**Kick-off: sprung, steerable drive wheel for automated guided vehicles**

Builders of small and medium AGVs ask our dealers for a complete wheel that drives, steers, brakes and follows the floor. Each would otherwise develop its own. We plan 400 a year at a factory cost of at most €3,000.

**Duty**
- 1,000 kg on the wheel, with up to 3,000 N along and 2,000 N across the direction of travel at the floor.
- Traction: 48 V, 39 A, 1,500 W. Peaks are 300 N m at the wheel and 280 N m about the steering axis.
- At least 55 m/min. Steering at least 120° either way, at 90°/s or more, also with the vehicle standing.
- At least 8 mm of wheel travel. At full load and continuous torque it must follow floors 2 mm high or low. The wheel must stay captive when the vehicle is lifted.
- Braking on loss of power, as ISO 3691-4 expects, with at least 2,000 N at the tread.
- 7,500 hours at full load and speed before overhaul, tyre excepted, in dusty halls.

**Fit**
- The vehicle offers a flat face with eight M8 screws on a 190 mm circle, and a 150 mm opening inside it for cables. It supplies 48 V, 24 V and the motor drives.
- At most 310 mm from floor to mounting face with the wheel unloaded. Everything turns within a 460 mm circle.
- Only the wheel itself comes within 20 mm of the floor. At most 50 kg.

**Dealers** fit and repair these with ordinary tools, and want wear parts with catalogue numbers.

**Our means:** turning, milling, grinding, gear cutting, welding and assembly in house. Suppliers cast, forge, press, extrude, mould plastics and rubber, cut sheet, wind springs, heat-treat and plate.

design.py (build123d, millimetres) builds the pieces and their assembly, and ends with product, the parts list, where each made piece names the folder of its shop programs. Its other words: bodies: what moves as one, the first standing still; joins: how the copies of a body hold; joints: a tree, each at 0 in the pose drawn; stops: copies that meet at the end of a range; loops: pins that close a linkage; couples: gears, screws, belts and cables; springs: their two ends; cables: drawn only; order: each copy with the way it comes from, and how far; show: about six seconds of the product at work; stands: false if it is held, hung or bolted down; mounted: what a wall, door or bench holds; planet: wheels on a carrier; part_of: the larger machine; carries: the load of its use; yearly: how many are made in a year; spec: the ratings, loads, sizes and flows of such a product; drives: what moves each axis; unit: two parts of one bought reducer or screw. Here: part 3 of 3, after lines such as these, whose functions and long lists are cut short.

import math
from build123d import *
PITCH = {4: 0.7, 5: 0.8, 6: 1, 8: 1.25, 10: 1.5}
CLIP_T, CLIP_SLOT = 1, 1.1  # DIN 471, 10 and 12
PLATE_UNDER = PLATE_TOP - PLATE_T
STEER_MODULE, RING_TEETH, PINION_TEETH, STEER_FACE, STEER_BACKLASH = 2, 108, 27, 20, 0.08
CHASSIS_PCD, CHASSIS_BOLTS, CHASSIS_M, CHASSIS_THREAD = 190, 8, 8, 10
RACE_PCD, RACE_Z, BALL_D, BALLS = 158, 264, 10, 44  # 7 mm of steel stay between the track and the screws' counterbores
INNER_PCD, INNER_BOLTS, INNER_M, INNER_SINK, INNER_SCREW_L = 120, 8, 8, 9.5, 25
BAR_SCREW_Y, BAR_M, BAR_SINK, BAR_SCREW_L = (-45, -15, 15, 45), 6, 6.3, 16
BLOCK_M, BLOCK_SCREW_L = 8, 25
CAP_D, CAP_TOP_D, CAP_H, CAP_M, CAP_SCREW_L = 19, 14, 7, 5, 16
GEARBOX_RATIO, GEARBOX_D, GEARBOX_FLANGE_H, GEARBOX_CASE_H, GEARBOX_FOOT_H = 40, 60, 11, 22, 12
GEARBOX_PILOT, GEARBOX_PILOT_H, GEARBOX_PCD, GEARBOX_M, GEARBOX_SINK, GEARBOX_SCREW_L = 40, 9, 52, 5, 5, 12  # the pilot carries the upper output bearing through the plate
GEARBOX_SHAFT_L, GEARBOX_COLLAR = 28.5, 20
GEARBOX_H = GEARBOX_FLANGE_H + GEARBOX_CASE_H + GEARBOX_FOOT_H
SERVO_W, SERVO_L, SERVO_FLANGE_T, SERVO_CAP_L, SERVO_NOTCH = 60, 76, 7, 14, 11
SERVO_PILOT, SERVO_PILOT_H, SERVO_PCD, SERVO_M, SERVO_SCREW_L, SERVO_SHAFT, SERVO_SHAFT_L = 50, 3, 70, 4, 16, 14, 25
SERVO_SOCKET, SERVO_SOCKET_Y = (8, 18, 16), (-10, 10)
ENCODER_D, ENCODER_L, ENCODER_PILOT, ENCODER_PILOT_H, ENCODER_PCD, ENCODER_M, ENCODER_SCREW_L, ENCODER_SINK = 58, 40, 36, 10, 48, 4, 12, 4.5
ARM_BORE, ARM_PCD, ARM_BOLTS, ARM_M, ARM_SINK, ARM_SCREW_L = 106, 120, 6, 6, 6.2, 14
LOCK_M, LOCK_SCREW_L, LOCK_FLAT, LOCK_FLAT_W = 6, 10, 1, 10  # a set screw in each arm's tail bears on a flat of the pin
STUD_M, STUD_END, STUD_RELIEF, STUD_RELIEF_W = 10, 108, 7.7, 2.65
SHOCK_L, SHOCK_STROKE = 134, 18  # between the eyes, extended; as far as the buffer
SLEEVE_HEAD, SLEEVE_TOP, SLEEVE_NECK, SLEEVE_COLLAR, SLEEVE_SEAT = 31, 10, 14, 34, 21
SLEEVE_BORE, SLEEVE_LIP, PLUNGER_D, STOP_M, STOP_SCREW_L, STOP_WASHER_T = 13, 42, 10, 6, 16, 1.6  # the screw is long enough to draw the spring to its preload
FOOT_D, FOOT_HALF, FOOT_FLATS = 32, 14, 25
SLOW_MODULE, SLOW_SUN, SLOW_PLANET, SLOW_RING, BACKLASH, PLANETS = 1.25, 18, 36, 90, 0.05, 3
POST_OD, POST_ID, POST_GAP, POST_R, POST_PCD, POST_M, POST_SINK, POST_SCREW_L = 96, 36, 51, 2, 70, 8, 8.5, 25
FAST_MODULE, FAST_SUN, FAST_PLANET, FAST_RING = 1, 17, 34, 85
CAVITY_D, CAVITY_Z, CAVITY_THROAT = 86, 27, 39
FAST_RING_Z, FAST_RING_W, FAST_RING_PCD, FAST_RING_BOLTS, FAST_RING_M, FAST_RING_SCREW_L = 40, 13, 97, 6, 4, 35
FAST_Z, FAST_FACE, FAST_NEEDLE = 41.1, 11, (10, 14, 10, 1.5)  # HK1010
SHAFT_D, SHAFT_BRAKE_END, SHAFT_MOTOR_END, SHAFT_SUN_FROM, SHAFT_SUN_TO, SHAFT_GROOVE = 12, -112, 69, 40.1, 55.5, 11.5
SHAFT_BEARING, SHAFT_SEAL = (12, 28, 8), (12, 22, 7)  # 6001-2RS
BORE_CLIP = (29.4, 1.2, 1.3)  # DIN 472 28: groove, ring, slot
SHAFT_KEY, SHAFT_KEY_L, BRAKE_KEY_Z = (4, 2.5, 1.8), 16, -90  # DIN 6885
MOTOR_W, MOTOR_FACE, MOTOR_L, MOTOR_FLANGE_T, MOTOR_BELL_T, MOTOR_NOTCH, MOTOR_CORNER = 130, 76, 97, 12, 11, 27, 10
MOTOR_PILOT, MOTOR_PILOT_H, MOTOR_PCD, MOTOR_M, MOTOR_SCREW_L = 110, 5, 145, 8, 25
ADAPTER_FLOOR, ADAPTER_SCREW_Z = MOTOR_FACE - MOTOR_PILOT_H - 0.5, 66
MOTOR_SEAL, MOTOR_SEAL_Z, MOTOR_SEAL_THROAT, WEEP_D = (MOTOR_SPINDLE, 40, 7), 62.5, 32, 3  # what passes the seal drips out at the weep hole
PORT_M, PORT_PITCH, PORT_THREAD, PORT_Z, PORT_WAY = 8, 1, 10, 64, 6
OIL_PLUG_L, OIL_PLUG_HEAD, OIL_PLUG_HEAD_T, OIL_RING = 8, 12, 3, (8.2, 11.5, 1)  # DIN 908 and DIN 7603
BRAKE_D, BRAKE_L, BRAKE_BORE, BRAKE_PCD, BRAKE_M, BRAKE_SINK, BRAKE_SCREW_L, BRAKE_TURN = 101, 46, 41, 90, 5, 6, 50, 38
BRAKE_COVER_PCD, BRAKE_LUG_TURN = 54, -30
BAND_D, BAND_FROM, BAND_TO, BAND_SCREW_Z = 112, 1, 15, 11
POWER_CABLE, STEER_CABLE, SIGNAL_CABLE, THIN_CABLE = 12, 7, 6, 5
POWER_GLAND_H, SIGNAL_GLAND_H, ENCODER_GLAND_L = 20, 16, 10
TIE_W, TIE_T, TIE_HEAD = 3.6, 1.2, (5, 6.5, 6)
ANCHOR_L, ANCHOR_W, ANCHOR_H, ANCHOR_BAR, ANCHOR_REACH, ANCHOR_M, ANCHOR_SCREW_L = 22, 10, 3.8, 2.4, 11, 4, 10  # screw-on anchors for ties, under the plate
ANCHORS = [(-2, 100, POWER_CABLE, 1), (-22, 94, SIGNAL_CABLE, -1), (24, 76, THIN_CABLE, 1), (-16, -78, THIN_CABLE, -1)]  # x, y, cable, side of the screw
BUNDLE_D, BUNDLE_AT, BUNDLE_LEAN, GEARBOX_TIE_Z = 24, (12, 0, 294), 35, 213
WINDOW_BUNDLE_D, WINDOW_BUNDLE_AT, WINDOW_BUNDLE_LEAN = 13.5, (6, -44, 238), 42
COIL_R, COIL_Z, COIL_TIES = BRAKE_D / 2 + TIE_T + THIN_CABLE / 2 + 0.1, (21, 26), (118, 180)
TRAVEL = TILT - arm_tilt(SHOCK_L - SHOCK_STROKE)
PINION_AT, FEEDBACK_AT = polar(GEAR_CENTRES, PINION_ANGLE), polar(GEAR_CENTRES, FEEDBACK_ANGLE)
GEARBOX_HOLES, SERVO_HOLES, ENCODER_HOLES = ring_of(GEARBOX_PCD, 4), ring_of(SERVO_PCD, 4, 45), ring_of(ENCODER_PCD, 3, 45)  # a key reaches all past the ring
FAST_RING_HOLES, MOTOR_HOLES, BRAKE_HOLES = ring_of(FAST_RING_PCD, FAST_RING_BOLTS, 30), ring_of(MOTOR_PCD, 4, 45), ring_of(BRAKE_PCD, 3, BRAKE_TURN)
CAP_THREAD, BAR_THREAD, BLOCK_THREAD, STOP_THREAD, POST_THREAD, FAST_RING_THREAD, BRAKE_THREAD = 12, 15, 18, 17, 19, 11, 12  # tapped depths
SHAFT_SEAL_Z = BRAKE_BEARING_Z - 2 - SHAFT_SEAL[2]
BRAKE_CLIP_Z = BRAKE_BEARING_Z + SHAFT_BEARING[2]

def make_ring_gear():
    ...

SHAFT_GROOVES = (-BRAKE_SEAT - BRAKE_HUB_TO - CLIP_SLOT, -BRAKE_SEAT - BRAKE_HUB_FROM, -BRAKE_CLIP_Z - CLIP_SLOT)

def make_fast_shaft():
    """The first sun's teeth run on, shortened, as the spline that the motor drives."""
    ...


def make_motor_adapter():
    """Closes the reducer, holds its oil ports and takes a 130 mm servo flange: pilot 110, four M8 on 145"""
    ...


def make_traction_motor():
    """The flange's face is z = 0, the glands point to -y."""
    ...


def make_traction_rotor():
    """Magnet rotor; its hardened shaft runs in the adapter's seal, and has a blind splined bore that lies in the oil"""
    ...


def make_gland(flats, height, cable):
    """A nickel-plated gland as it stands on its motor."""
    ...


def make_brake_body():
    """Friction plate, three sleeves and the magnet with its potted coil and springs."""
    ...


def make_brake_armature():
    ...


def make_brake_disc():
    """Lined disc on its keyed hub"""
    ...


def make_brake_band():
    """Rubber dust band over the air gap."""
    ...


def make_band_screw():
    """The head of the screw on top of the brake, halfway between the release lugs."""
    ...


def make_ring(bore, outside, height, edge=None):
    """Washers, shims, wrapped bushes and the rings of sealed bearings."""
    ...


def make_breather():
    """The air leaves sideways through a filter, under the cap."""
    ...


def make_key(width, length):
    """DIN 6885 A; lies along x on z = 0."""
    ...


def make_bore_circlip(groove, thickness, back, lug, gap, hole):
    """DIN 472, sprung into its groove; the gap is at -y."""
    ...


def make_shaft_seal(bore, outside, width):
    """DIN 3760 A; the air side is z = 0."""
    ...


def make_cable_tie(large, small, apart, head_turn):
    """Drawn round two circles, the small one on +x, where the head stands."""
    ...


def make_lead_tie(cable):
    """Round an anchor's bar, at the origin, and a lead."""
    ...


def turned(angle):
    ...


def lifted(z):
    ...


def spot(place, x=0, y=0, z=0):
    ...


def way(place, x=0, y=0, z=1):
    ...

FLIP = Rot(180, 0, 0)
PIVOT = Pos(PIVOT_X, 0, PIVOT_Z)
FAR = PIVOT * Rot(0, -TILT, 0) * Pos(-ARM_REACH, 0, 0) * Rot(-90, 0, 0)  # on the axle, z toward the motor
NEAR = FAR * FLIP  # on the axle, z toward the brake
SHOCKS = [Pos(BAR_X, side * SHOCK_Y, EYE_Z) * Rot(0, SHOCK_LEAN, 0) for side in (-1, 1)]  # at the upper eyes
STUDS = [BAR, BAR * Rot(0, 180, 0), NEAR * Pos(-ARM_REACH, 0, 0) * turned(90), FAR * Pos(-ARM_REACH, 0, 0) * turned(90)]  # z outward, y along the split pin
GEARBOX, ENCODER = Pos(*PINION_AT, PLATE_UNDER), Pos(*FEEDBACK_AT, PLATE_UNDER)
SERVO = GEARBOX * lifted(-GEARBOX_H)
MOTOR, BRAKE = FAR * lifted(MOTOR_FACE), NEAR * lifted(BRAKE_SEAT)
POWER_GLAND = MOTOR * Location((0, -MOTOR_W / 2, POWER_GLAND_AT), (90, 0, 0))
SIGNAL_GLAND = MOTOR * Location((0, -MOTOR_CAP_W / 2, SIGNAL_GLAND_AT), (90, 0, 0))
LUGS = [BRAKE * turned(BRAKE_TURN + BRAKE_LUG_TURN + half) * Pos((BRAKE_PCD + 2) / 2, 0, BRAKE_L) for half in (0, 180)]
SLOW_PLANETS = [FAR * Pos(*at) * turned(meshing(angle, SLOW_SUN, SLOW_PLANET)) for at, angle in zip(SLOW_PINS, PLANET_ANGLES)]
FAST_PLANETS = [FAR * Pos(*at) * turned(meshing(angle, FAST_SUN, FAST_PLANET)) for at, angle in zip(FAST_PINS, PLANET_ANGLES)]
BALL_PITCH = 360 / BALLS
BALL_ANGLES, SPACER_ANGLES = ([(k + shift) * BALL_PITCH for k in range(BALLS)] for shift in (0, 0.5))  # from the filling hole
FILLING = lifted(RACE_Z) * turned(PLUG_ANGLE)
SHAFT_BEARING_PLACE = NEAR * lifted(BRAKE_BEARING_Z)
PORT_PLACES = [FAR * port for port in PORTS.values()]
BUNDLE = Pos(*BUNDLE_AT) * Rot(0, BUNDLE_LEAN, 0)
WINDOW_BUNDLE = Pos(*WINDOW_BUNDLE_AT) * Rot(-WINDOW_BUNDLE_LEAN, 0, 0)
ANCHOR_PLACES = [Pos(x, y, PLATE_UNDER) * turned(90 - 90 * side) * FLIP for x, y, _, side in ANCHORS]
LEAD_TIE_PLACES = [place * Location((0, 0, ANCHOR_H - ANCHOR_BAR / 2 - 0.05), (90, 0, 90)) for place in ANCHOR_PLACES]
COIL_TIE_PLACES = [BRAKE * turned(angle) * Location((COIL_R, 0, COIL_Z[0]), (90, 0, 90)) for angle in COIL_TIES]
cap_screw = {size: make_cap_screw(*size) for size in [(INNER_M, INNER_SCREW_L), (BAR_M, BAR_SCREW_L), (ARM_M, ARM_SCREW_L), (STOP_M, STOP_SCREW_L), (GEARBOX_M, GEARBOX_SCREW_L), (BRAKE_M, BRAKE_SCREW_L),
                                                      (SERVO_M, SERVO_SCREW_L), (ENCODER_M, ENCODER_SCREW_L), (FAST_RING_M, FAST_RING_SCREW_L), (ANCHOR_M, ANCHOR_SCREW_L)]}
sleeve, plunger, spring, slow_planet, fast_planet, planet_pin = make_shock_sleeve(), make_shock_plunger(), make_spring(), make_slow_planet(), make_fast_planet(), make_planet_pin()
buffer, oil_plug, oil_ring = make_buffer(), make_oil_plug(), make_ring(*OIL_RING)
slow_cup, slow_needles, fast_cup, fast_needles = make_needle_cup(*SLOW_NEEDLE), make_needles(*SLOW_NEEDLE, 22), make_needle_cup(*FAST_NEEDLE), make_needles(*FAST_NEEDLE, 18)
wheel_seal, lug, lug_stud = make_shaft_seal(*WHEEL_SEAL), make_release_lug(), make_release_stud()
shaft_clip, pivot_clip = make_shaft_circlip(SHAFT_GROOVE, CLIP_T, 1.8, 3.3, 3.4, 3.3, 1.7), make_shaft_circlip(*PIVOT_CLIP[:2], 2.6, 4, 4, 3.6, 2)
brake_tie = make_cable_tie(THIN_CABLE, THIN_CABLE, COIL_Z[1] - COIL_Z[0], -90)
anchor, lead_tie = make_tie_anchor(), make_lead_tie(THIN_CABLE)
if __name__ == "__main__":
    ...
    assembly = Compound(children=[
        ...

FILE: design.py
        *[place * lifted(FAST_Z) * fast_planet for place in FAST_PLANETS],  # Fast planet
        *[place * lifted(FAST_Z + FAST_FACE / 2) * fast_cup for place in FAST_PLANETS],  # Fast needle cup
        *[place * lifted(FAST_Z + FAST_FACE / 2) * fast_needles for place in FAST_PLANETS],  # Fast needles
        FAR * lifted(FAST_RING_Z) * make_ring_gear(),  # Ring gear-1
        FAR * make_fast_shaft(),  # Fast shaft-1
        SHAFT_BEARING_PLACE * make_ring(17.2, *SHAFT_BEARING[1:], 0.3),  # Shaft bearing outer-1
        SHAFT_BEARING_PLACE * make_ring(SHAFT_BEARING[0], 17.1, SHAFT_BEARING[2], 0.3),  # Shaft bearing inner-1
        NEAR * lifted(BRAKE_CLIP_Z) * make_bore_circlip(*BORE_CLIP[:2], 2.9, 4.8, 5.4, 2),  # Bore circlip-1
        NEAR * lifted(SHAFT_SEAL_Z + SHAFT_SEAL[2]) * FLIP * make_shaft_seal(*SHAFT_SEAL),  # Shaft seal-1
        *[FAR * lifted(z + (CLIP_SLOT - CLIP_T) / 2) * shaft_clip for z in SHAFT_GROOVES],  # Shaft circlip
        FAR * Pos(SHAFT_D / 2 - SHAFT_KEY[1], 0, BRAKE_KEY_Z) * Rot(0, 90, 0) * make_key(SHAFT_KEY[0], SHAFT_KEY_L),  # Shaft key-1
        FAR * make_motor_adapter(),  # Motor adapter-1
        FAR * lifted(MOTOR_SEAL_Z + MOTOR_SEAL[2]) * FLIP * make_shaft_seal(*MOTOR_SEAL),  # Motor seal-1
        *[place * oil_ring for place in PORT_PLACES],  # Sealing ring
        *[place * lifted(OIL_RING[2]) * oil_plug for place in PORT_PLACES[:2]],  # Oil plug
        PORT_PLACES[2] * lifted(OIL_RING[2]) * make_breather(),  # Breather-1
        *[FAR * Pos(*at, ADAPTER_SCREW_Z) * cap_screw[FAST_RING_M, FAST_RING_SCREW_L] for at in FAST_RING_HOLES],  # Adapter screw
        MOTOR * make_traction_motor(),  # Traction motor-1
        MOTOR * make_traction_rotor(),  # Traction rotor-1
        POWER_GLAND * make_gland(24, POWER_GLAND_H, POWER_CABLE),  # Power gland-1
        SIGNAL_GLAND * make_gland(14, SIGNAL_GLAND_H, SIGNAL_CABLE),  # Signal gland-1
        *[MOTOR * Pos(*at, MOTOR_FLANGE_T) * cap_screw[MOTOR_M, MOTOR_SCREW_L] for at in MOTOR_HOLES],  # Motor screw
        BRAKE * make_brake_body(),  # Brake body-1
        BRAKE * make_brake_armature(),  # Brake armature-1
        BRAKE * make_brake_disc(),  # Brake disc-1
        BRAKE * make_brake_band(),  # Brake band-1
        BRAKE * turned(BRAKE_TURN + BRAKE_LUG_TURN + 90) * Location((BAND_D / 2, 0, BAND_SCREW_Z), (0, 90, 0)) * make_band_screw(),  # Band screw-1
        *[place * lug for place in LUGS],  # Release lug
        *[place * lug_stud for place in LUGS],  # Release stud
        *[BRAKE * Pos(*at, BRAKE_L - BRAKE_SINK) * cap_screw[BRAKE_M, BRAKE_SCREW_L] for at in BRAKE_HOLES],  # Brake screw
        *[place * anchor for place in ANCHOR_PLACES],  # Tie anchor
        *[place * Pos(ANCHOR_REACH, 0, ANCHOR_H) * cap_screw[ANCHOR_M, ANCHOR_SCREW_L] for place in ANCHOR_PLACES],  # Anchor screw
        LEAD_TIE_PLACES[0] * make_lead_tie(POWER_CABLE),  # Power tie-1
        LEAD_TIE_PLACES[1] * make_lead_tie(SIGNAL_CABLE),  # Signal tie-1
        *[place * lead_tie for place in LEAD_TIE_PLACES[2:]],  # Lead tie
        WINDOW_BUNDLE * make_cable_tie(WINDOW_BUNDLE_D, WINDOW_BUNDLE_D - 0.2, 0.2, 0),  # Window tie-1
        *[place * brake_tie for place in COIL_TIE_PLACES],  # Brake tie
        Pos(*PINION_AT, GEARBOX_TIE_Z) * turned(180) * make_cable_tie(GEARBOX_D, 2 * STEER_CABLE + 1, GEARBOX_D / 2 + 4, 45),  # Gearbox tie-1
        BUNDLE * turned(-80) * make_cable_tie(BUNDLE_D, BUNDLE_D - 1, 1, 0),  # Bundle tie-1
    ])

# ---- The product
def copies(name, *numbers):
    """copies("Pin", 3) is Pin-1 to Pin-3; copies("Pin", 2, 3) is Pin-2 to Pin-3."""
    first, last = numbers if len(numbers) == 2 else (1, numbers[0])
    return [f"{name}-{k}" for k in range(first, last + 1)]


def made(folder, material, finish, **more):
    return {"folder": folder, "material": material, "finish": finish, **more}


def bought(name, material, finish, grams, **more):
    return {"bought": name, "material": material, "finish": finish, "grams": grams, **more}


def cap_screw_of(size, length, finish="blackened steel"):
    return {"bought": f"ISO4762 M{size}x{length}", "finish": finish}


def tapped(size, spots, start, end):
    return [{"male": False, "d": size, "pitch": PITCH[size], "from": [x, y, start], "to": [x, y, end]} for x, y in spots]


def put(names, direction=None, travel=60, **more):
    names = [names] if isinstance(names, str) else names
    return {"put": names, "from": direction, "travel": travel, **more} if direction else {"put": names, **more}


ALLOY, GEAR_STEEL, C45, S355, ALUMINIUM = "alloy steel 42CrMo4", "case-hardening steel 16MnCr5", "steel C45", "structural steel S355", "aluminium 6061-T6"
BLACK_STEEL, NICKEL, BRIGHT, GROUND, BLACK_CASE = "blackened steel", "nickel", "bright steel", "ground steel", "#1c1d20 paint"
TRACTION_MOTOR = "servo motor 130, 48 V 39 A 1500 W, 4.8 N m, 3000 rpm, with encoder and hardened shaft 25 with splined bore"
STEERING_SERVO = "servo motor 60, 48 V 10 A 400 W, 1.27 N m, 3000 rpm, with encoder"
STEERING_GEARBOX = "planetary gearbox 60, 40:1, two stages, 45 N m, 72 N m peak, taper roller output bearings for 3200 N radial, splined shaft 16"
ANGLE_ENCODER = "multi-turn absolute encoder 58, shaft 10, 24 V 0.05 A, CANopen"
SPRING_BRAKE = "spring-applied brake 8 N m, 24 V 25 W, bore 12, with dust band and hand release"
BIG_BEARING, SMALL_BEARING = "thin section bearing 100 x 125 x 13, radial, 18.3 kN, clearance C3", "thin section bearing 30 x 42 x 7, radial, 2.9 kN, clearance C3"
BIG_NEEDLES, SMALL_NEEDLES = "drawn cup needle bearing HK1616, 16 x 22 x 16", "drawn cup needle bearing HK1010, 10 x 14 x 10"
ABOVE, BELOW, BRAKE_SIDE, MOTOR_SIDE = [0, 0, 1], [0, 0, -1], [0, -1, 0], [0, 1, 0]
ALONG_SHOCK, KEY_SIDE, INTO_BORE = way(SHOCKS[0]), way(FAR, 1, 0, 0), way(FILLING, -1, 0, 0)
FAST_RATIO, STEER_RATIO = 1 + FAST_RING / FAST_SUN, RING_TEETH / PINION_TEETH
STEER_RANGE = 135
SHOCK_NAMES = (("near", 1, BRAKE_SIDE), ("far", 2, MOTOR_SIDE))
THREE = (1, 2, 3)
GEARBOX_PARTS = ["Gearbox flange-1", "Gearbox case-1", "Gearbox foot-1", "Gearbox input-1", "Gearbox output-1"]
BRAKE_PARTS = ["Brake body-1", "Brake armature-1", "Brake band-1", "Band screw-1", *copies("Release lug", 2), *copies("Release stud", 2)]
LEAD_TIES = ["Power tie-1", "Signal tie-1", *copies("Lead tie", 2)]
PORT_PLUGS = [*copies("Oil plug", 2), "Breather-1"]
PLUG_THREADS = [{"male": True, "d": PORT_M, "pitch": PORT_PITCH, "from": [0, 0, -1.5], "to": [0, 0, -OIL_PLUG_L]}]
MOTOR_PARTS = ["Traction motor-1", "Power gland-1", "Signal gland-1"]


def hinge(name, on, moves, at, axis, **more):
    return {"name": name, "type": "hinge", "on": on, "moves": moves, "at": list(at), "axis": axis, **more}


def wheel_bearing(k):
    return [f"Wheel bearing {part}-{k}" for part in ("outer", "inner", "balls")]


def planet_steps(stage, k):
    return [{"group": f"{stage} planet {k}", "steps": [put(f"{stage} planet-{k}"), put([f"{stage} needle cup-{k}", f"{stage} needles-{k}"], MOTOR_SIDE, 25)]}]


def fed_in(name, angle):
    """A ball or a spacer goes in at the filling hole, and is pushed round the track."""
    return put(name, INTO_BORE, 35, turn={"at": [0, 0, RACE_Z], "axis": ABOVE, "angle": -angle})


def port_steps(k):
    return [put(name, way(PORT_PLACES[k - 1]), 12) for name in (f"Sealing ring-{k}", PORT_PLUGS[k - 1])]


def leaving(body, place, z=0):
    return [body, spot(place, z=z), way(place)]


def to_vehicle(x, y, crown, end):
    """From a cable's place in the tied bundle, over its crown, to the vehicle's side."""
    return [*[["frame", spot(BUNDLE, x, y, z), way(BUNDLE)] for z in (-TIE_W, TIE_W)], ["ring", crown, [1, 0.3, 0]], ["ring", end, [1, 0.8, -0.3]]]


def brake_coil():
    """The brake's lead makes two turns round the magnet, clockwise, before it rises."""
    tied = [angle + turn + side for angle in COIL_TIES for turn in (0, 360) for side in (-4, 4)]
    places = [(BRAKE * turned(angle), COIL_Z[angle > 360]) for angle in sorted((*tied, 240, 300, 420, 600, 660, 720, 780), reverse=True)]
    outlet = BRAKE * turned(805)
    return [["arms", spot(outlet, BRAKE_D / 2, 0, COIL_Z[1]), way(outlet, 0.4, -0.9, 0)], *[["arms", spot(place, COIL_R, 0, z), way(place, 0, -1, 0)] for place, z in places]]


def over_anchor(k):
    """Both edges of the tie at an anchor, on the way inward."""
    x, y, cable, _ = ANCHORS[k]
    inward = -math.copysign(1, y)
    return [["frame", [x, y + end * inward * TIE_W / 2, PLATE_UNDER - ANCHOR_H - cable / 2], [0, inward, 0]] for end in (-1, 1)]


def through_window(x, y):
    """A lead's place in the tie at the brake side's window."""
    return ["frame", spot(WINDOW_BUNDLE, x, y), way(WINDOW_BUNDLE)]


def from_servo(y, beside):
    x, top = -SERVO_W / 2 - SERVO_SOCKET[0] / 2, SERVO_SOCKET[2] - SERVO_L
    return [leaving("frame", SERVO * Pos(x, y, top)), ["frame", spot(Pos(*PINION_AT, GEARBOX_TIE_Z), x, beside), ABOVE]]


product = {
    "name": "Sprung steerable AGV drive wheel, 48 V 1500 W",
    "yearly": 400,
    "part_of": "automated guided vehicle",
    "stands": False,
    "mounted": ["Outer ring-1"],
    "pieces": {
        "Outer ring": made("outer_ring", ALLOY, BLACK_STEEL),
        "Inner ring": made("inner_ring", ALLOY, BLACK_STEEL),
        "Filling plug": made("filling_plug", ALLOY, BLACK_STEEL),
        "Plate": made("plate", S355, "#17181b paint"),
        "Shock bar": made("shock_bar", ALLOY, BLACK_STEEL),
        "Hinge block": made("hinge_block", S355, BLACK_STEEL),
        "Hinge pin": made("hinge_pin", ALLOY, GROUND),
        "Pinion": made("pinion", ALLOY, "steel"),
        "Pinion cap": made("pinion_cap", "stainless steel 303", "stainless steel"),
        "Feedback gear": made("feedback_gear", "acetal (POM)", "#f2f0e8 plastic"),
        "Swing arm": made("swing_arm", ALUMINIUM, "anodised aluminium"),
        "Cross rod": made("cross_rod", ALLOY, NICKEL),
        "Spacer": made("spacer", C45, NICKEL),
        "Shock sleeve": made("shock_sleeve", C45, NICKEL),
        "Shock plunger": made("shock_plunger", C45, NICKEL),
        "Spring": made("spring", "spring steel", "black paint"),  # chrome-silicon wire, at least 1600 MPa
        "Buffer": made("buffer", "TPU", "black rubber"),
        "Hub": made("hub", ALLOY, NICKEL),
        "Tyre": made("tyre", "rubber", "#f0d512 plastic"),  # polyurethane rubber, 93 Shore A, bonded to the primed rim; press-moulded instead of cast
        "Carrier": made("carrier", C45, NICKEL),
        "Support": made("support", C45, NICKEL),
        "Slow planet": made("slow_planet", GEAR_STEEL, "steel"),
        "Sun": made("sun", GEAR_STEEL, "steel"),
        "Spider": made("spider", ALLOY, "steel"),
        "Planet pin": made("planet_pin", "bearing steel 100Cr6", GROUND),
        "Fast planet": made("fast_planet", GEAR_STEEL, "steel"),
        "Ring gear": made("ring_gear", ALLOY, "steel"),
        "Fast shaft": made("fast_shaft", GEAR_STEEL, GROUND),
        "Motor adapter": made("motor_adapter", ALUMINIUM, "anodised aluminium"),
        "Traction motor": bought(TRACTION_MOTOR, "aluminium", BLACK_CASE, 4700),
        "Traction rotor": bought(TRACTION_MOTOR, "steel", BRIGHT, 1400),
        "Power gland": bought(TRACTION_MOTOR, "brass", NICKEL, 35),
        "Signal gland": bought(TRACTION_MOTOR, "brass", NICKEL, 12),
        "Steering servo": bought(STEERING_SERVO, "aluminium", BLACK_CASE, 800),
        "Steering rotor": bought(STEERING_SERVO, "steel", BRIGHT, 280),
        "Gearbox flange": bought(STEERING_GEARBOX, "steel", BLACK_STEEL, 250, threads=tapped(GEARBOX_M, GEARBOX_HOLES, 0, -9)),
        "Gearbox case": bought(STEERING_GEARBOX, "steel", NICKEL, 420),
        "Gearbox foot": bought(STEERING_GEARBOX, "aluminium", BLACK_CASE, 90, threads=tapped(SERVO_M, SERVO_HOLES, -GEARBOX_H, GEARBOX_FOOT_H - 1 - GEARBOX_H)),
        "Gearbox input": bought(STEERING_GEARBOX, "steel", BRIGHT, 65),
        "Gearbox output": bought(STEERING_GEARBOX, "steel", BRIGHT, 140, threads=tapped(CAP_M, [(0, 0)], GEARBOX_SHAFT_L, GEARBOX_SHAFT_L - CAP_THREAD)),
        "Angle encoder": bought(ANGLE_ENCODER, "aluminium", BLACK_CASE, 280, threads=tapped(ENCODER_M, ENCODER_HOLES, 0, -9)),
        "Encoder shaft": bought(ANGLE_ENCODER, "stainless steel", "stainless steel", 35),
        "Brake body": bought(SPRING_BRAKE, "steel", "#b9c4b4 zinc steel", 1400),
        "Brake armature": bought(SPRING_BRAKE, "steel", "zinc steel", 300),

        "Brake disc": bought(SPRING_BRAKE, "steel", "dark grey paint", 130),
        "Brake band": bought(SPRING_BRAKE, "rubber", "black rubber", 30),
        "Band screw": bought(SPRING_BRAKE, "steel", BLACK_STEEL, 0.6),
        "Release lug": bought(SPRING_BRAKE, "steel", BLACK_STEEL, 7),
        "Release stud": bought(SPRING_BRAKE, "steel", "zinc steel", 2),
        "Slewing ball": {"bought": f"BALL {BALL_D}"},
        "Slewing seal": bought("slewing ring sealing strip 139 x 152 x 2.5, nbr", "rubber NBR", "black rubber", 8),
        "Lower slewing seal": bought("slewing ring sealing strip 155 x 164 x 2.5, nbr", "rubber NBR", "black rubber", 6),
        "Ball spacer": bought("slewing ring spacer for 10 mm balls, 7 x 3.4", "pa66", "natural white nylon", 0.09),
        "Plug pin": bought("dowel pin with internal thread 6 m6 x 20, steel, ISO 8735", "hardened steel", BLACK_STEEL, 3.8),
        "Grease nipple": bought("funnel grease nipple DIN 3405, drive-in shank 5", "steel", BLACK_STEEL, 0.9),
        "Wheel bearing outer": bought(BIG_BEARING, "bearing steel", GROUND, 141.9),
        "Wheel bearing inner": bought(BIG_BEARING, "bearing steel", GROUND, 126.9),
        "Wheel bearing balls": bought(BIG_BEARING, "steel balls in a brass cage", "brass", 37.7),
        "Spider bearing outer": bought(SMALL_BEARING, "bearing steel", GROUND, 12),
        "Spider bearing inner": bought(SMALL_BEARING, "bearing steel", GROUND, 10.2),
        "Spider bearing balls": bought(SMALL_BEARING, "steel balls in a brass cage", "brass", 2.8),
        "Shaft bearing outer": {"bought": "BEARING 6001"},
        "Shaft bearing inner": {"bought": "BEARING 6001"},
        "Slow needle cup": bought(BIG_NEEDLES, "case-hardened sheet steel", BRIGHT, 8.8),
        "Slow needles": bought(BIG_NEEDLES, "bearing steel 100Cr6 needles in a steel cage", BRIGHT, 7.2),
        "Fast needle cup": bought(SMALL_NEEDLES, "case-hardened sheet steel", BRIGHT, 2.25),
        "Fast needles": bought(SMALL_NEEDLES, "bearing steel 100Cr6 needles in a steel cage", BRIGHT, 1.84),
        "Wheel seal": bought("rotary shaft seal 105 x 125 x 10, type A, nbr", "rubber", "black rubber", 45),
        "Shaft seal": bought("rotary shaft seal 12 x 22 x 7, type A, nbr", "rubber", "black rubber", 4.1),
        "Motor seal": bought("rotary shaft seal 25 x 40 x 7, type A, nbr", "rubber", "black rubber", 11.8),
        "Oil plug": bought("screw plug DIN908 M8x1, steel, hexagon socket 4", "mild steel S235", "zinc steel", 5.1, threads=PLUG_THREADS),
        "Breather": bought("gearbox breather plug M8x1, brass, with filter, hexagon socket 4", "brass", NICKEL, 11, threads=PLUG_THREADS),
        "Sealing ring": bought("flat sealing ring DIN 7603 8 x 11.5 x 1, copper, for M8", "copper, annealed", "copper", 0.45),
        "Hinge bush": bought("flanged composite bush 20 x 23 x 21.5, flange 30", "mild steel strip with sintered bronze and PTFE lining", "tin-plated steel", 19.62),
        "Eye bush": bought("wrapped composite bush 14 x 16 x 25", "mild steel strip with sintered bronze and PTFE lining", "tin-plated steel", 8.8),
        "Slow pin": bought("hardened dowel pin 16 m6 x 50, steel, ISO 8734", "hardened steel, 60 HRC", GROUND, 78),
        "Block dowel": bought("hardened dowel pin 6 m6 x 16, steel, ISO 8734", "hardened steel, 60 HRC", GROUND, 3.5),
        "Arm dowel": bought("hardened dowel pin 6 m6 x 16, steel, ISO 8734", "hardened steel, 60 HRC", GROUND, 3.5),
        "Slow washer": bought("thrust washer AS1629, 16 x 29 x 1", "hardened steel", GROUND, 3.6),
        "Fast washer": bought("shim ring DIN 988 10 x 16 x 1", "hardened steel", BRIGHT, 1),
        "Sun washer": bought("thrust washer AS1226, 12 x 26 x 1", "hardened steel", GROUND, 3.3),
        "Shaft key": bought("parallel key DIN6885 A 4 x 4 x 16, steel C45", C45, BRIGHT, 1.9),
        "Hinge circlip": bought("shaft circlip DIN 471 20 x 1.2, groove 19 x 1.3", "spring steel", "blackened spring steel", 1.3, flexible=True),
        "Shaft circlip": bought("shaft circlip DIN 471 12 x 1, groove 11.5 x 1.1", "spring steel", "blackened spring steel", 0.5, flexible=True),
        "Feedback circlip": bought("shaft circlip DIN 471 10 x 1, groove 9.6 x 1.1", "spring steel", "blackened spring steel", 0.43, flexible=True),
        "Bore circlip": bought("bore circlip DIN 472 28 x 1.2, groove 29.4 x 1.3", "spring steel", "blackened spring steel", 1.8, flexible=True),
        "Split pin": bought("opened split pin ISO1234 2.5 x 16, in 10 mm pin, zinc-plated steel", "mild steel", "zinc steel", 0.45, set=True),
        "Brake tie": bought("nylon cable tie 3.6 wide, round the brake lead", "pa66", "natural white nylon", 0.3),
        "Bundle tie": bought("nylon cable tie 3.6 wide, round the harness", "pa66", "natural white nylon", 0.6),
        "Gearbox tie": bought("nylon cable tie 3.6 wide, round the gearbox", "pa66", "natural white nylon", 1.2),
        "Window tie": bought("nylon cable tie 3.6 wide, round three leads", "pa66", "natural white nylon", 0.4),
        "Power tie": bought("nylon cable tie 3.6 wide, round the power lead", "pa66", "natural white nylon", 0.4),
        "Signal tie": bought("nylon cable tie 3.6 wide, round the signal lead", "pa66", "natural white nylon", 0.3),
        "Lead tie": bought("nylon cable tie 3.6 wide, round a thin lead", "pa66", "natural white nylon", 0.3),
        "Tie anchor": bought("screw-on anchor for cable ties 3.6 wide, 22 x 10, screw M4", "pa66", "black plastic", 0.7),
        "Anchor screw": cap_screw_of(ANCHOR_M, ANCHOR_SCREW_L),
        "Hinge set screw": {"bought": f"ISO4026 M{LOCK_M}x{LOCK_SCREW_L}", "finish": BLACK_STEEL},
        "Stud washer": {"bought": f"ISO7089 M{STUD_M}", "finish": "stainless steel"},
        "Stud nut": {"bought": f"ISO4032 M{STUD_M}", "finish": "stainless steel"},
        "Stop washer": {"bought": f"ISO7089 M{STOP_M}"},
        "Block screw": {"bought": f"ISO10642 M{BLOCK_M}x{BLOCK_SCREW_L}", "finish": BLACK_STEEL},
        "Pinion screw": {"bought": f"ISO10642 M{CAP_M}x{CAP_SCREW_L}", "finish": BLACK_STEEL},
        "Ring screw": cap_screw_of(INNER_M, INNER_SCREW_L),
        "Bar screw": cap_screw_of(BAR_M, BAR_SCREW_L),
        "Gearbox screw": cap_screw_of(GEARBOX_M, GEARBOX_SCREW_L),
        "Servo screw": cap_screw_of(SERVO_M, SERVO_SCREW_L),
        "Encoder screw": cap_screw_of(ENCODER_M, ENCODER_SCREW_L),
        "Arm screw": cap_screw_of(ARM_M, ARM_SCREW_L, "stainless steel"),
        "Stop screw": cap_screw_of(STOP_M, STOP_SCREW_L),
        "Post screw": cap_screw_of(POST_M, POST_SCREW_L),
        "Adapter screw": cap_screw_of(FAST_RING_M, FAST_RING_SCREW_L),
        "Motor screw": cap_screw_of(MOTOR_M, MOTOR_SCREW_L),
        "Brake screw": cap_screw_of(BRAKE_M, BRAKE_SCREW_L),
    },
    "bodies": {
        "ring": ["Outer ring-1", "Slewing seal-1", "Lower slewing seal-1"],
        "frame": ["Inner ring-1", *copies("Slewing ball", BALLS), *copies("Ball spacer", BALLS), "Filling plug-1", "Plug pin-1", "Grease nipple-1", *copies("Ring screw", INNER_BOLTS), "Plate-1", "Shock bar-1", *copies("Bar screw", 4),
                  "Hinge block-1", *copies("Block screw", 8), *copies("Block dowel", 2), *copies("Hinge bush", 2), *GEARBOX_PARTS[:3], *copies("Gearbox screw", 4), "Steering servo-1", *copies("Servo screw", 4),
                  "Angle encoder-1", *copies("Encoder screw", 3), *copies("Stud washer", 2), *copies("Stud nut", 2), *copies("Split pin", 2), "Gearbox tie-1", "Bundle tie-1", "Window tie-1",
                  *copies("Tie anchor", 4), *copies("Anchor screw", 4), *LEAD_TIES],
        "pinion": ["Gearbox output-1", "Pinion-1", "Pinion cap-1", "Pinion screw-1"],
        "steering rotor": ["Steering rotor-1", "Gearbox input-1"],
        "feedback": ["Encoder shaft-1", "Feedback gear-1", "Feedback circlip-1"],
        "arms": [*copies("Swing arm", 2), *copies("Arm screw", 2 * ARM_BOLTS), *copies("Arm dowel", 2), "Hinge pin-1", *copies("Hinge set screw", 2), *copies("Hinge circlip", 2), "Cross rod-1", *copies("Spacer", 2),
                 *copies("Stud washer", 3, 4), *copies("Stud nut", 3, 4), *copies("Split pin", 3, 4), "Carrier-1", "Support-1", *copies("Post screw", 3), *copies("Slow pin", 3), *copies("Slow washer", 6),
                 *copies("Wheel bearing inner", 2), *copies("Wheel bearing balls", 2), "Spider bearing outer-1", "Spider bearing balls-1", "Sun washer-1", "Ring gear-1", "Shaft bearing outer-1", "Bore circlip-1",
                 "Shaft seal-1", "Motor adapter-1", "Motor seal-1", *copies("Sealing ring", 3), *PORT_PLUGS, *copies("Adapter screw", FAST_RING_BOLTS),
                 *MOTOR_PARTS, *copies("Motor screw", 4), *BRAKE_PARTS, *copies("Brake screw", 3), *copies("Brake tie", 2)],
        "wheel": ["Hub-1", "Tyre-1", *copies("Wheel bearing outer", 2), *copies("Wheel seal", 2)],
        **{f"slow planet {k}": [f"Slow planet-{k}", f"Slow needle cup-{k}", f"Slow needles-{k}"] for k in THREE},
        "spider": ["Spider-1", "Sun-1", "Sun washer-2", "Spider bearing inner-1", *copies("Planet pin", 3), *copies("Fast washer", 3)],
        **{f"fast planet {k}": [f"Fast planet-{k}", f"Fast needle cup-{k}", f"Fast needles-{k}"] for k in THREE},
        "fast shaft": ["Fast shaft-1", "Shaft bearing inner-1", *copies("Shaft circlip", 3), "Shaft key-1", "Traction rotor-1", "Brake disc-1"],
        **{f"{side} sleeve": [f"Shock sleeve-{k}", f"Eye bush-{k}"] for side, k, _ in SHOCK_NAMES},
        **{f"{side} plunger": [f"Shock plunger-{k}", f"Eye bush-{k + 2}", f"Stop washer-{k}", f"Stop screw-{k}", f"Buffer-{k}", f"Spring-{k}"] for side, k, _ in SHOCK_NAMES},
    },
    # bushes, needle cups and shaft seals are sold oversize for an H7 or N6 bore, and are drawn at their nominal size
    # all screws go in with medium thread locker, and the reducer's flanges with liquid sealant; neither is listed
    "joins": [
        ["Tyre-1", "Hub-1", "overmould"], ["Gearbox tie-1", "Gearbox case-1", "tie"], *[[tie, f"Tie anchor-{k + 1}", "tie"] for k, tie in enumerate(LEAD_TIES)],
        ["Plug pin-1", "Inner ring-1", "press"], ["Grease nipple-1", "Inner ring-1", "press"], ["Slewing seal-1", "Outer ring-1", "press"], ["Lower slewing seal-1", "Outer ring-1", "press"],
        ["Shaft seal-1", "Carrier-1", "press"], ["Motor seal-1", "Motor adapter-1", "press"], ["Spider bearing inner-1", "Spider-1", "press"], ["Shaft bearing inner-1", "Fast shaft-1", "press"],
        ["Arm dowel-1", "Carrier-1", "press"], ["Arm dowel-2", "Support-1", "press"],
        *[[f"{name}-{k}", seat, "press"] for k in (1, 2) for name, seat in (("Hinge bush", "Hinge block-1"), ("Block dowel", "Hinge block-1"), ("Swing arm", "Cross rod-1"),
                                                                            ("Wheel bearing outer", "Hub-1"), ("Wheel seal", "Hub-1"), ("Buffer", f"Shock plunger-{k}"))],
        *[[f"Eye bush-{k + shift}", f"{name}-{k}", "press"] for k in (1, 2) for name, shift in (("Shock sleeve", 0), ("Shock plunger", 2))],
        *[[f"{stage} needle cup-{k}", f"{stage} planet-{k}", "press"] for stage in ("Slow", "Fast") for k in THREE],
        *[[f"{pin}-{k}", seat, "press"] for pin, seat in (("Slow pin", "Carrier-1"), ("Planet pin", "Spider-1")) for k in THREE],
    ],
    "joints": [
        hinge("steering", "ring", "frame", (0, 0, RACE_Z), ABOVE, range=[-STEER_RANGE, STEER_RANGE]),
        hinge("pinion", "frame", "pinion", spot(GEARBOX), ABOVE),
        hinge("steering rotor", "frame", "steering rotor", spot(SERVO), ABOVE),
        hinge("feedback", "frame", "feedback", spot(ENCODER), ABOVE),
        hinge("suspension", "frame", "arms", spot(PIVOT), MOTOR_SIDE, range=[0, TRAVEL], holds_by="load"),  # 9 mm at the wheel: the vehicle's weight presses it in, the springs return it
        hinge("traction", "arms", "wheel", spot(FAR), MOTOR_SIDE),
        *[hinge(f"slow planet {k}", "arms", f"slow planet {k}", spot(place), MOTOR_SIDE) for k, place in zip(THREE, SLOW_PLANETS)],
        hinge("spider", "arms", "spider", spot(FAR, z=CAVITY_Z), MOTOR_SIDE),
        *[hinge(f"fast planet {k}", "spider", f"fast planet {k}", spot(place, z=FAST_Z + FAST_FACE / 2), MOTOR_SIDE) for k, place in zip(THREE, FAST_PLANETS)],
        hinge("fast shaft", "arms", "fast shaft", spot(SHAFT_BEARING_PLACE), MOTOR_SIDE),
        *[hinge(f"{side} eye", "frame", f"{side} sleeve", spot(SHOCKS[k - 1]), MOTOR_SIDE) for side, k, _ in SHOCK_NAMES],
        *[{"name": f"{side} shock", "type": "slide", "on": f"{side} sleeve", "moves": f"{side} plunger", "at": spot(SHOCKS[k - 1], z=-SLEEVE_LIP), "axis": ALONG_SHOCK, "range": [0, SHOCK_STROKE]} for side, k, _ in SHOCK_NAMES],
    ],
    "loops": [{"between": [f"{side} plunger", "arms"], "at": spot(SHOCKS[k - 1], z=-SHOCK_L), "axis": MOTOR_SIDE} for side, k, _ in SHOCK_NAMES],
    "stops": [{"joint": joint, "at": at, "between": [f"{name}-{k}", f"Shock sleeve-{k}"]} for side, k, _ in SHOCK_NAMES
              for joint, end in ((f"{side} shock", SHOCK_STROKE), ("suspension", TRAVEL)) for at, name in ((0, "Stop washer"), (end, "Buffer"))],
    "springs": [{"copy": f"Spring-{k}", "from": [f"{side} plunger", spot(SHOCKS[k - 1], z=FOOT_HALF - SHOCK_L)], "to": [f"{side} sleeve", spot(SHOCKS[k - 1], z=-SLEEVE_SEAT)]} for side, k, _ in SHOCK_NAMES],
    "couples": [
        {"follows": "pinion", "drive": "steering", "ratio": STEER_RATIO, "between": ["Pinion-1", "Outer ring-1"], "planet": True},
        {"follows": "feedback", "drive": "steering", "ratio": STEER_RATIO, "between": ["Feedback gear-1", "Outer ring-1"], "planet": True},
        {"follows": "steering rotor", "drive": "pinion", "ratio": GEARBOX_RATIO, "between": ["Gearbox input-1", "Gearbox output-1"], "unit": True},
        *[{"follows": f"slow planet {k}", "drive": "traction", "ratio": SLOW_RING / SLOW_PLANET, "between": [f"Slow planet-{k}", "Hub-1"]} for k in THREE],
        {"follows": "spider", "drive": "slow planet 1", "ratio": -SLOW_PLANET / SLOW_SUN, "between": ["Sun-1", "Slow planet-1"]},
        *[{"follows": f"fast planet {k}", "drive": "spider", "ratio": -FAST_RING / FAST_PLANET, "between": [f"Fast planet-{k}", "Ring gear-1"], "planet": True} for k in THREE],
        {"follows": "fast shaft", "drive": "fast planet 1", "ratio": -FAST_RATIO * FAST_PLANET / FAST_RING, "between": ["Fast shaft-1", "Fast planet-1"], "planet": True},
    ],
    "drives": [
        # 1.27 N m x 160 x 0.85; the drive's current limit holds the peak to the gearbox's 72 N m, x 4 x 0.97; the pinion then bears 2760 N sideways
        {"joint": "steering", "by": ["Steering servo-1", "Steering rotor-1"], "rated": 170, "peak": 280, "speed": 112.5, "brake": False},
        # 4.8 N m x 30 x 0.9; 100 rpm is 63 m/min
        {"joint": "traction", "by": ["Traction motor-1", "Traction rotor-1"], "rated": 130, "peak": 300, "speed": 600, "brake": True},
    ],
    # Supply, from the vehicle's battery through its fuse and the contactor that the stop button opens:
    #   48 V, 39 A (90 A peak): traction drive -> white cable, 3 x 6 mm2 and earth -> traction motor
    #   48 V, 10 A (limited to 16.5 A): steering drive -> black cable, 4 x 1.5 mm2 -> steering servo
    #   24 V, 1.1 A: brake output of the traction drive, cut by the stop button -> black cable, 2 x 0.75 mm2 -> brake coil
    #   5 V, 0.2 A each: encoder inputs of the two drives -> grey and black shielded cables -> motor encoders
    #   24 V, 0.05 A and CAN: vehicle controller -> black shielded cable -> steering angle encoder
    # The power and brake leads end in ferrules for the drives' screw terminals, the encoder leads in keyed M12 plugs, 15 across, which pass the plate's windows.
    # Each lead is 1.5 m long; the vehicle leaves 0.8 m free for the steering's twist. Only the start of that length is drawn
    "cables": [
        {"d": POWER_CABLE, "finish": "#e6e1d3 fabric", "through": [
            leaving("arms", POWER_GLAND, POWER_GLAND_H), *over_anchor(0), ["frame", [-2, 69, 228], BRAKE_SIDE], ["frame", [-1, 39, 246], [0, -0.55, 0.83]],
            *to_vehicle(0, 2, [48, -2, 309], [98, 40, 287])]},
        {"d": SIGNAL_CABLE, "finish": "grey rubber", "through": [
            leaving("arms", SIGNAL_GLAND, SIGNAL_GLAND_H), ["arms", [-6, 193, 198], [-0.1, 0, 1]], ["arms", [-16, 165, 224], [-0.1, -1, 0.1]], *over_anchor(1), ["frame", [-17, 60, 233], BRAKE_SIDE], ["frame", [-14, 39, 245], [0, -0.55, 0.83]],
            *to_vehicle(-8.8, 2, [44, -9, 317], [103, 31, 285])]},
        {"d": THIN_CABLE, "finish": "black rubber", "through": [
            leaving("frame", ENCODER * Location((0, 0, -ENCODER_L / 2), (0, -90, 0)), ENCODER_D / 2 + ENCODER_GLAND_L), *over_anchor(2), ["frame", [19, 53, 235], [-0.4, -0.9, 0.1]], ["frame", [13, 39, 245], [-0.1, -0.55, 0.83]],
            *to_vehicle(5.5, 7.7, [44, 18, 300], [86, 56, 284])]},
        {"d": STEER_CABLE, "finish": "black rubber", "through": [
            *from_servo(SERVO_SOCKET_Y[0], -3.6), ["frame", [42, -88, 234.5], [-0.9, 0.45, 0]], ["frame", [12, -68, 233], [-0.5, 0.85, -0.05]], through_window(-0.6, -3.1),
            *to_vehicle(0, -8.5, [44, -12, 301], [102, 15, 285])]},
        {"d": SIGNAL_CABLE, "finish": "black rubber", "through": [
            *from_servo(SERVO_SOCKET_Y[1], 3.6), ["frame", [46, -80, 233], [-0.8, 0.6, 0]], ["frame", [19, -60, 228], [-0.65, 0.75, 0]], through_window(2.5, 2.7),
            *to_vehicle(7.5, -5, [46, -4, 296], [102, 23, 284])]},
        {"d": THIN_CABLE, "finish": "black rubber", "through": [
            *brake_coil(), ["arms", [-13, -98, 168], ABOVE], ["frame", [-19, -99, 213], ABOVE], *over_anchor(3), ["frame", [-7, -58, 229], [0.6, 0.8, -0.05]], through_window(-3.4, 2.5),
            *to_vehicle(-7.5, -5.8, [42, 9, 312], [92, 50, 285])]},
    ],
    "order": [
        # the track is packed with lithium EP2 grease through the nipple, which the gun reaches again through the vehicle's cable opening
        {"group": "slewing ring", "steps": [
            put("Outer ring-1"), put("Inner ring-1", BELOW),
            *[step for k in range(BALLS, 1, -1) for step in (fed_in(f"Slewing ball-{k}", BALL_ANGLES[k - 1]), fed_in(f"Ball spacer-{k - 1}", SPACER_ANGLES[k - 2]))],
            # the row has 3 mm of play in all, and is pushed together to let the last ball in
            fed_in(f"Ball spacer-{BALLS}", -BALL_PITCH / 2), put("Slewing ball-1", INTO_BORE, 35, aside={"Ball spacer-1": way(FILLING, 0, 1.4, 0), f"Ball spacer-{BALLS}": way(FILLING, 0, -1.4, 0)}),
            put("Filling plug-1", INTO_BORE, 35), put("Plug pin-1", BELOW, 25), put("Grease nipple-1", ABOVE, 15), put("Lower slewing seal-1", BELOW, 15), put("Slewing seal-1", ABOVE, 15)]},
        *[step for stage in ("Slow", "Fast") for k in THREE for step in planet_steps(stage, k)],
        {"group": "first stage", "steps": [
            put("Spider-1"), put(["Spider bearing outer-1", "Spider bearing inner-1", "Spider bearing balls-1"], BRAKE_SIDE, 15), put(["Sun washer-2", *copies("Fast washer", 3)], MOTOR_SIDE, 10),
            *[put(f"@Fast planet {k}", MOTOR_SIDE, 20) for k in THREE], put(copies("Planet pin", 3), MOTOR_SIDE, 30)]},
        {"group": "tyred hub", "steps": [put("Hub-1"), put("Tyre-1", in_place="poured"), put(wheel_bearing(1), BRAKE_SIDE, 30), put("Wheel seal-1", BRAKE_SIDE, 20)]},
        {"group": "near arm", "steps": [put("Swing arm-1"), put("Cross rod-1", MOTOR_SIDE, 100)]},
        {"group": "sealed adapter", "steps": [put("Motor adapter-1"), put("Motor seal-1", MOTOR_SIDE, 20)]},
        {"group": "wheel unit", "steps": [
            # both sun washers are stuck in their recesses with grease
            put("Carrier-1"), put(copies("Slow pin", 3), MOTOR_SIDE), put("Arm dowel-1", BRAKE_SIDE), put(["Sun washer-1", *copies("Slow washer", 3)], MOTOR_SIDE, 45),
            put("@tyred hub", MOTOR_SIDE, 80), *[put(f"@Slow planet {k}", MOTOR_SIDE) for k in THREE], put(copies("Slow washer", 4, 6), MOTOR_SIDE, 40), put("Sun-1", MOTOR_SIDE),
            # the hub's rim lies on a ring while the second outer ring is pressed in; carrier, support and first stage slide in by hand, so no press force passes through balls
            put(wheel_bearing(2), MOTOR_SIDE, 40), put("Wheel seal-2", MOTOR_SIDE, 25), put("Support-1", MOTOR_SIDE, 40), put(copies("Post screw", 3), MOTOR_SIDE), put("Arm dowel-2", MOTOR_SIDE, 25),
            put("@first stage", MOTOR_SIDE, 40), put("Ring gear-1", MOTOR_SIDE, 25), put("Fast shaft-1", MOTOR_SIDE, 180),
            # the shaft seal goes on over a sleeve that covers the keyway and the grooves, and the bearing is pressed on against the shaft's other end
            put("Shaft seal-1", BRAKE_SIDE, 70), put(["Shaft bearing outer-1", "Shaft bearing inner-1"], BRAKE_SIDE), put("Bore circlip-1", BRAKE_SIDE),
            put("Shaft circlip-3", BRAKE_SIDE, 50), put("Shaft circlip-2", BRAKE_SIDE, 40), put("Shaft key-1", KEY_SIDE, 10),
            put("@near arm", BRAKE_SIDE, 200), put(copies("Arm screw", ARM_BOLTS), BRAKE_SIDE, 30), put("Swing arm-2", MOTOR_SIDE, 100), put(copies("Arm screw", ARM_BOLTS + 1, 2 * ARM_BOLTS), MOTOR_SIDE, 30),
            put("@sealed adapter", MOTOR_SIDE), put(copies("Adapter screw", FAST_RING_BOLTS), MOTOR_SIDE),
            put([*MOTOR_PARTS, "Traction rotor-1"], MOTOR_SIDE, 40), put(copies("Motor screw", 4), MOTOR_SIDE, 120),
            put([*BRAKE_PARTS, "Brake disc-1"], BRAKE_SIDE), put(copies("Brake screw", 3), BRAKE_SIDE), put("Shaft circlip-1", BRAKE_SIDE, 30),
            # the drain is shut, and synthetic gear oil, ISO VG 220, is filled in at the breather's hole until it runs out at the level hole
            *port_steps(2), *port_steps(1), *port_steps(3)]},
        *[{"group": f"{side} shock", "steps": [
            put(f"Shock plunger-{k}"), put(f"Buffer-{k}", ALONG_SHOCK, 65), put(f"Spring-{k}", ALONG_SHOCK, 100), put(f"Shock sleeve-{k}", ALONG_SHOCK, 70), put(f"Stop washer-{k}", ALONG_SHOCK), put(f"Stop screw-{k}", ALONG_SHOCK, 70),
            put([f"Eye bush-{k}", f"Eye bush-{k + 2}"], outward, 35)]} for side, k, outward in SHOCK_NAMES],
        {"group": "hinge", "steps": [put("Hinge block-1"), put("Hinge bush-1", BRAKE_SIDE, 30), put("Hinge bush-2", MOTOR_SIDE, 30), put(copies("Block dowel", 2), ABOVE, 20)]},
        put("Plate-1"), put("@hinge", BELOW, 20), put(copies("Block screw", 8), ABOVE, 30), put("Shock bar-1", BELOW, 20), put(copies("Bar screw", 4), ABOVE, 30),
        put(GEARBOX_PARTS, BELOW, 40), put(copies("Gearbox screw", 4), ABOVE, 30), put(["Steering servo-1", "Steering rotor-1"], BELOW, 35), put(copies("Servo screw", 4), BELOW, 90),
        put(["Angle encoder-1", "Encoder shaft-1"], BELOW, 40), put(copies("Encoder screw", 3), ABOVE, 30),
        put("@slewing ring", ABOVE, 40), put(copies("Ring screw", INNER_BOLTS), ABOVE, 40),
        put("Pinion-1", ABOVE, 35), put("Pinion cap-1", ABOVE, 20), put("Pinion screw-1", ABOVE, 25), put("Feedback gear-1", ABOVE, 30), put("Feedback circlip-1", ABOVE, 20),
        put(copies("Tie anchor", 4), BELOW, 15), put(copies("Anchor screw", 4), BELOW, 20),
        put("@wheel unit", BELOW, 150), put("Hinge pin-1", MOTOR_SIDE, 130), put("Hinge circlip-1", BRAKE_SIDE, 8), put("Hinge circlip-2", MOTOR_SIDE, 15), put(copies("Hinge set screw", 2), KEY_SIDE, 15),
        *[step for side, k, outward in SHOCK_NAMES for step in (
            put(f"Spacer-{k}", outward), put(f"@{side} shock", outward), put([f"Stud washer-{k}", f"Stud washer-{k + 2}"], outward, 25), put([f"Stud nut-{k}", f"Stud nut-{k + 2}"], outward, 25),
            *[put(f"Split pin-{n}", way(STUDS[n - 1], 0, 1, 0), 20) for n in (k, k + 2)])],
        # the leads are laid up through the windows and along their anchors, and only then tied
        put([*LEAD_TIES, *copies("Brake tie", 2), "Gearbox tie-1", "Window tie-1", "Bundle tie-1"], in_place="tied"),
    ],
    "show": [
        {"move": {"traction": 180}, "seconds": 1.2, "steady": True},
        {"move": {"steering": 90, "traction": 300}, "seconds": 1.3},
        {"move": {"suspension": TRAVEL, "traction": 390}, "seconds": 0.6},
        {"move": {"suspension": 0, "traction": 480}, "seconds": 0.6},
        {"move": {"steering": -90, "traction": 660}, "seconds": 1.8},
        {"move": {"steering": 0, "traction": 720}, "seconds": 1},
    ],
    "carries": [{"on": ["Tyre-1"], "newtons": 9810, "way": ABOVE}],  # 1000 kg on the wheel
    "spec": {
        "grams": 40000,
        "volts": 48, "watts": 1500, "mates": [["Outer ring-1", f"PCD {CHASSIS_PCD}"]],
        "loads": [{"joint": "traction", "newton_metres": 300}, {"joint": "steering", "newton_metres": 280},
                  {"on": "Tyre-1", "newtons": 3000, "way": [1, 0, 0], "at": [0, 0, 0]}, {"on": "Tyre-1", "newtons": 2000, "way": MOTOR_SIDE, "at": [0, 0, 0]}],
    },
}
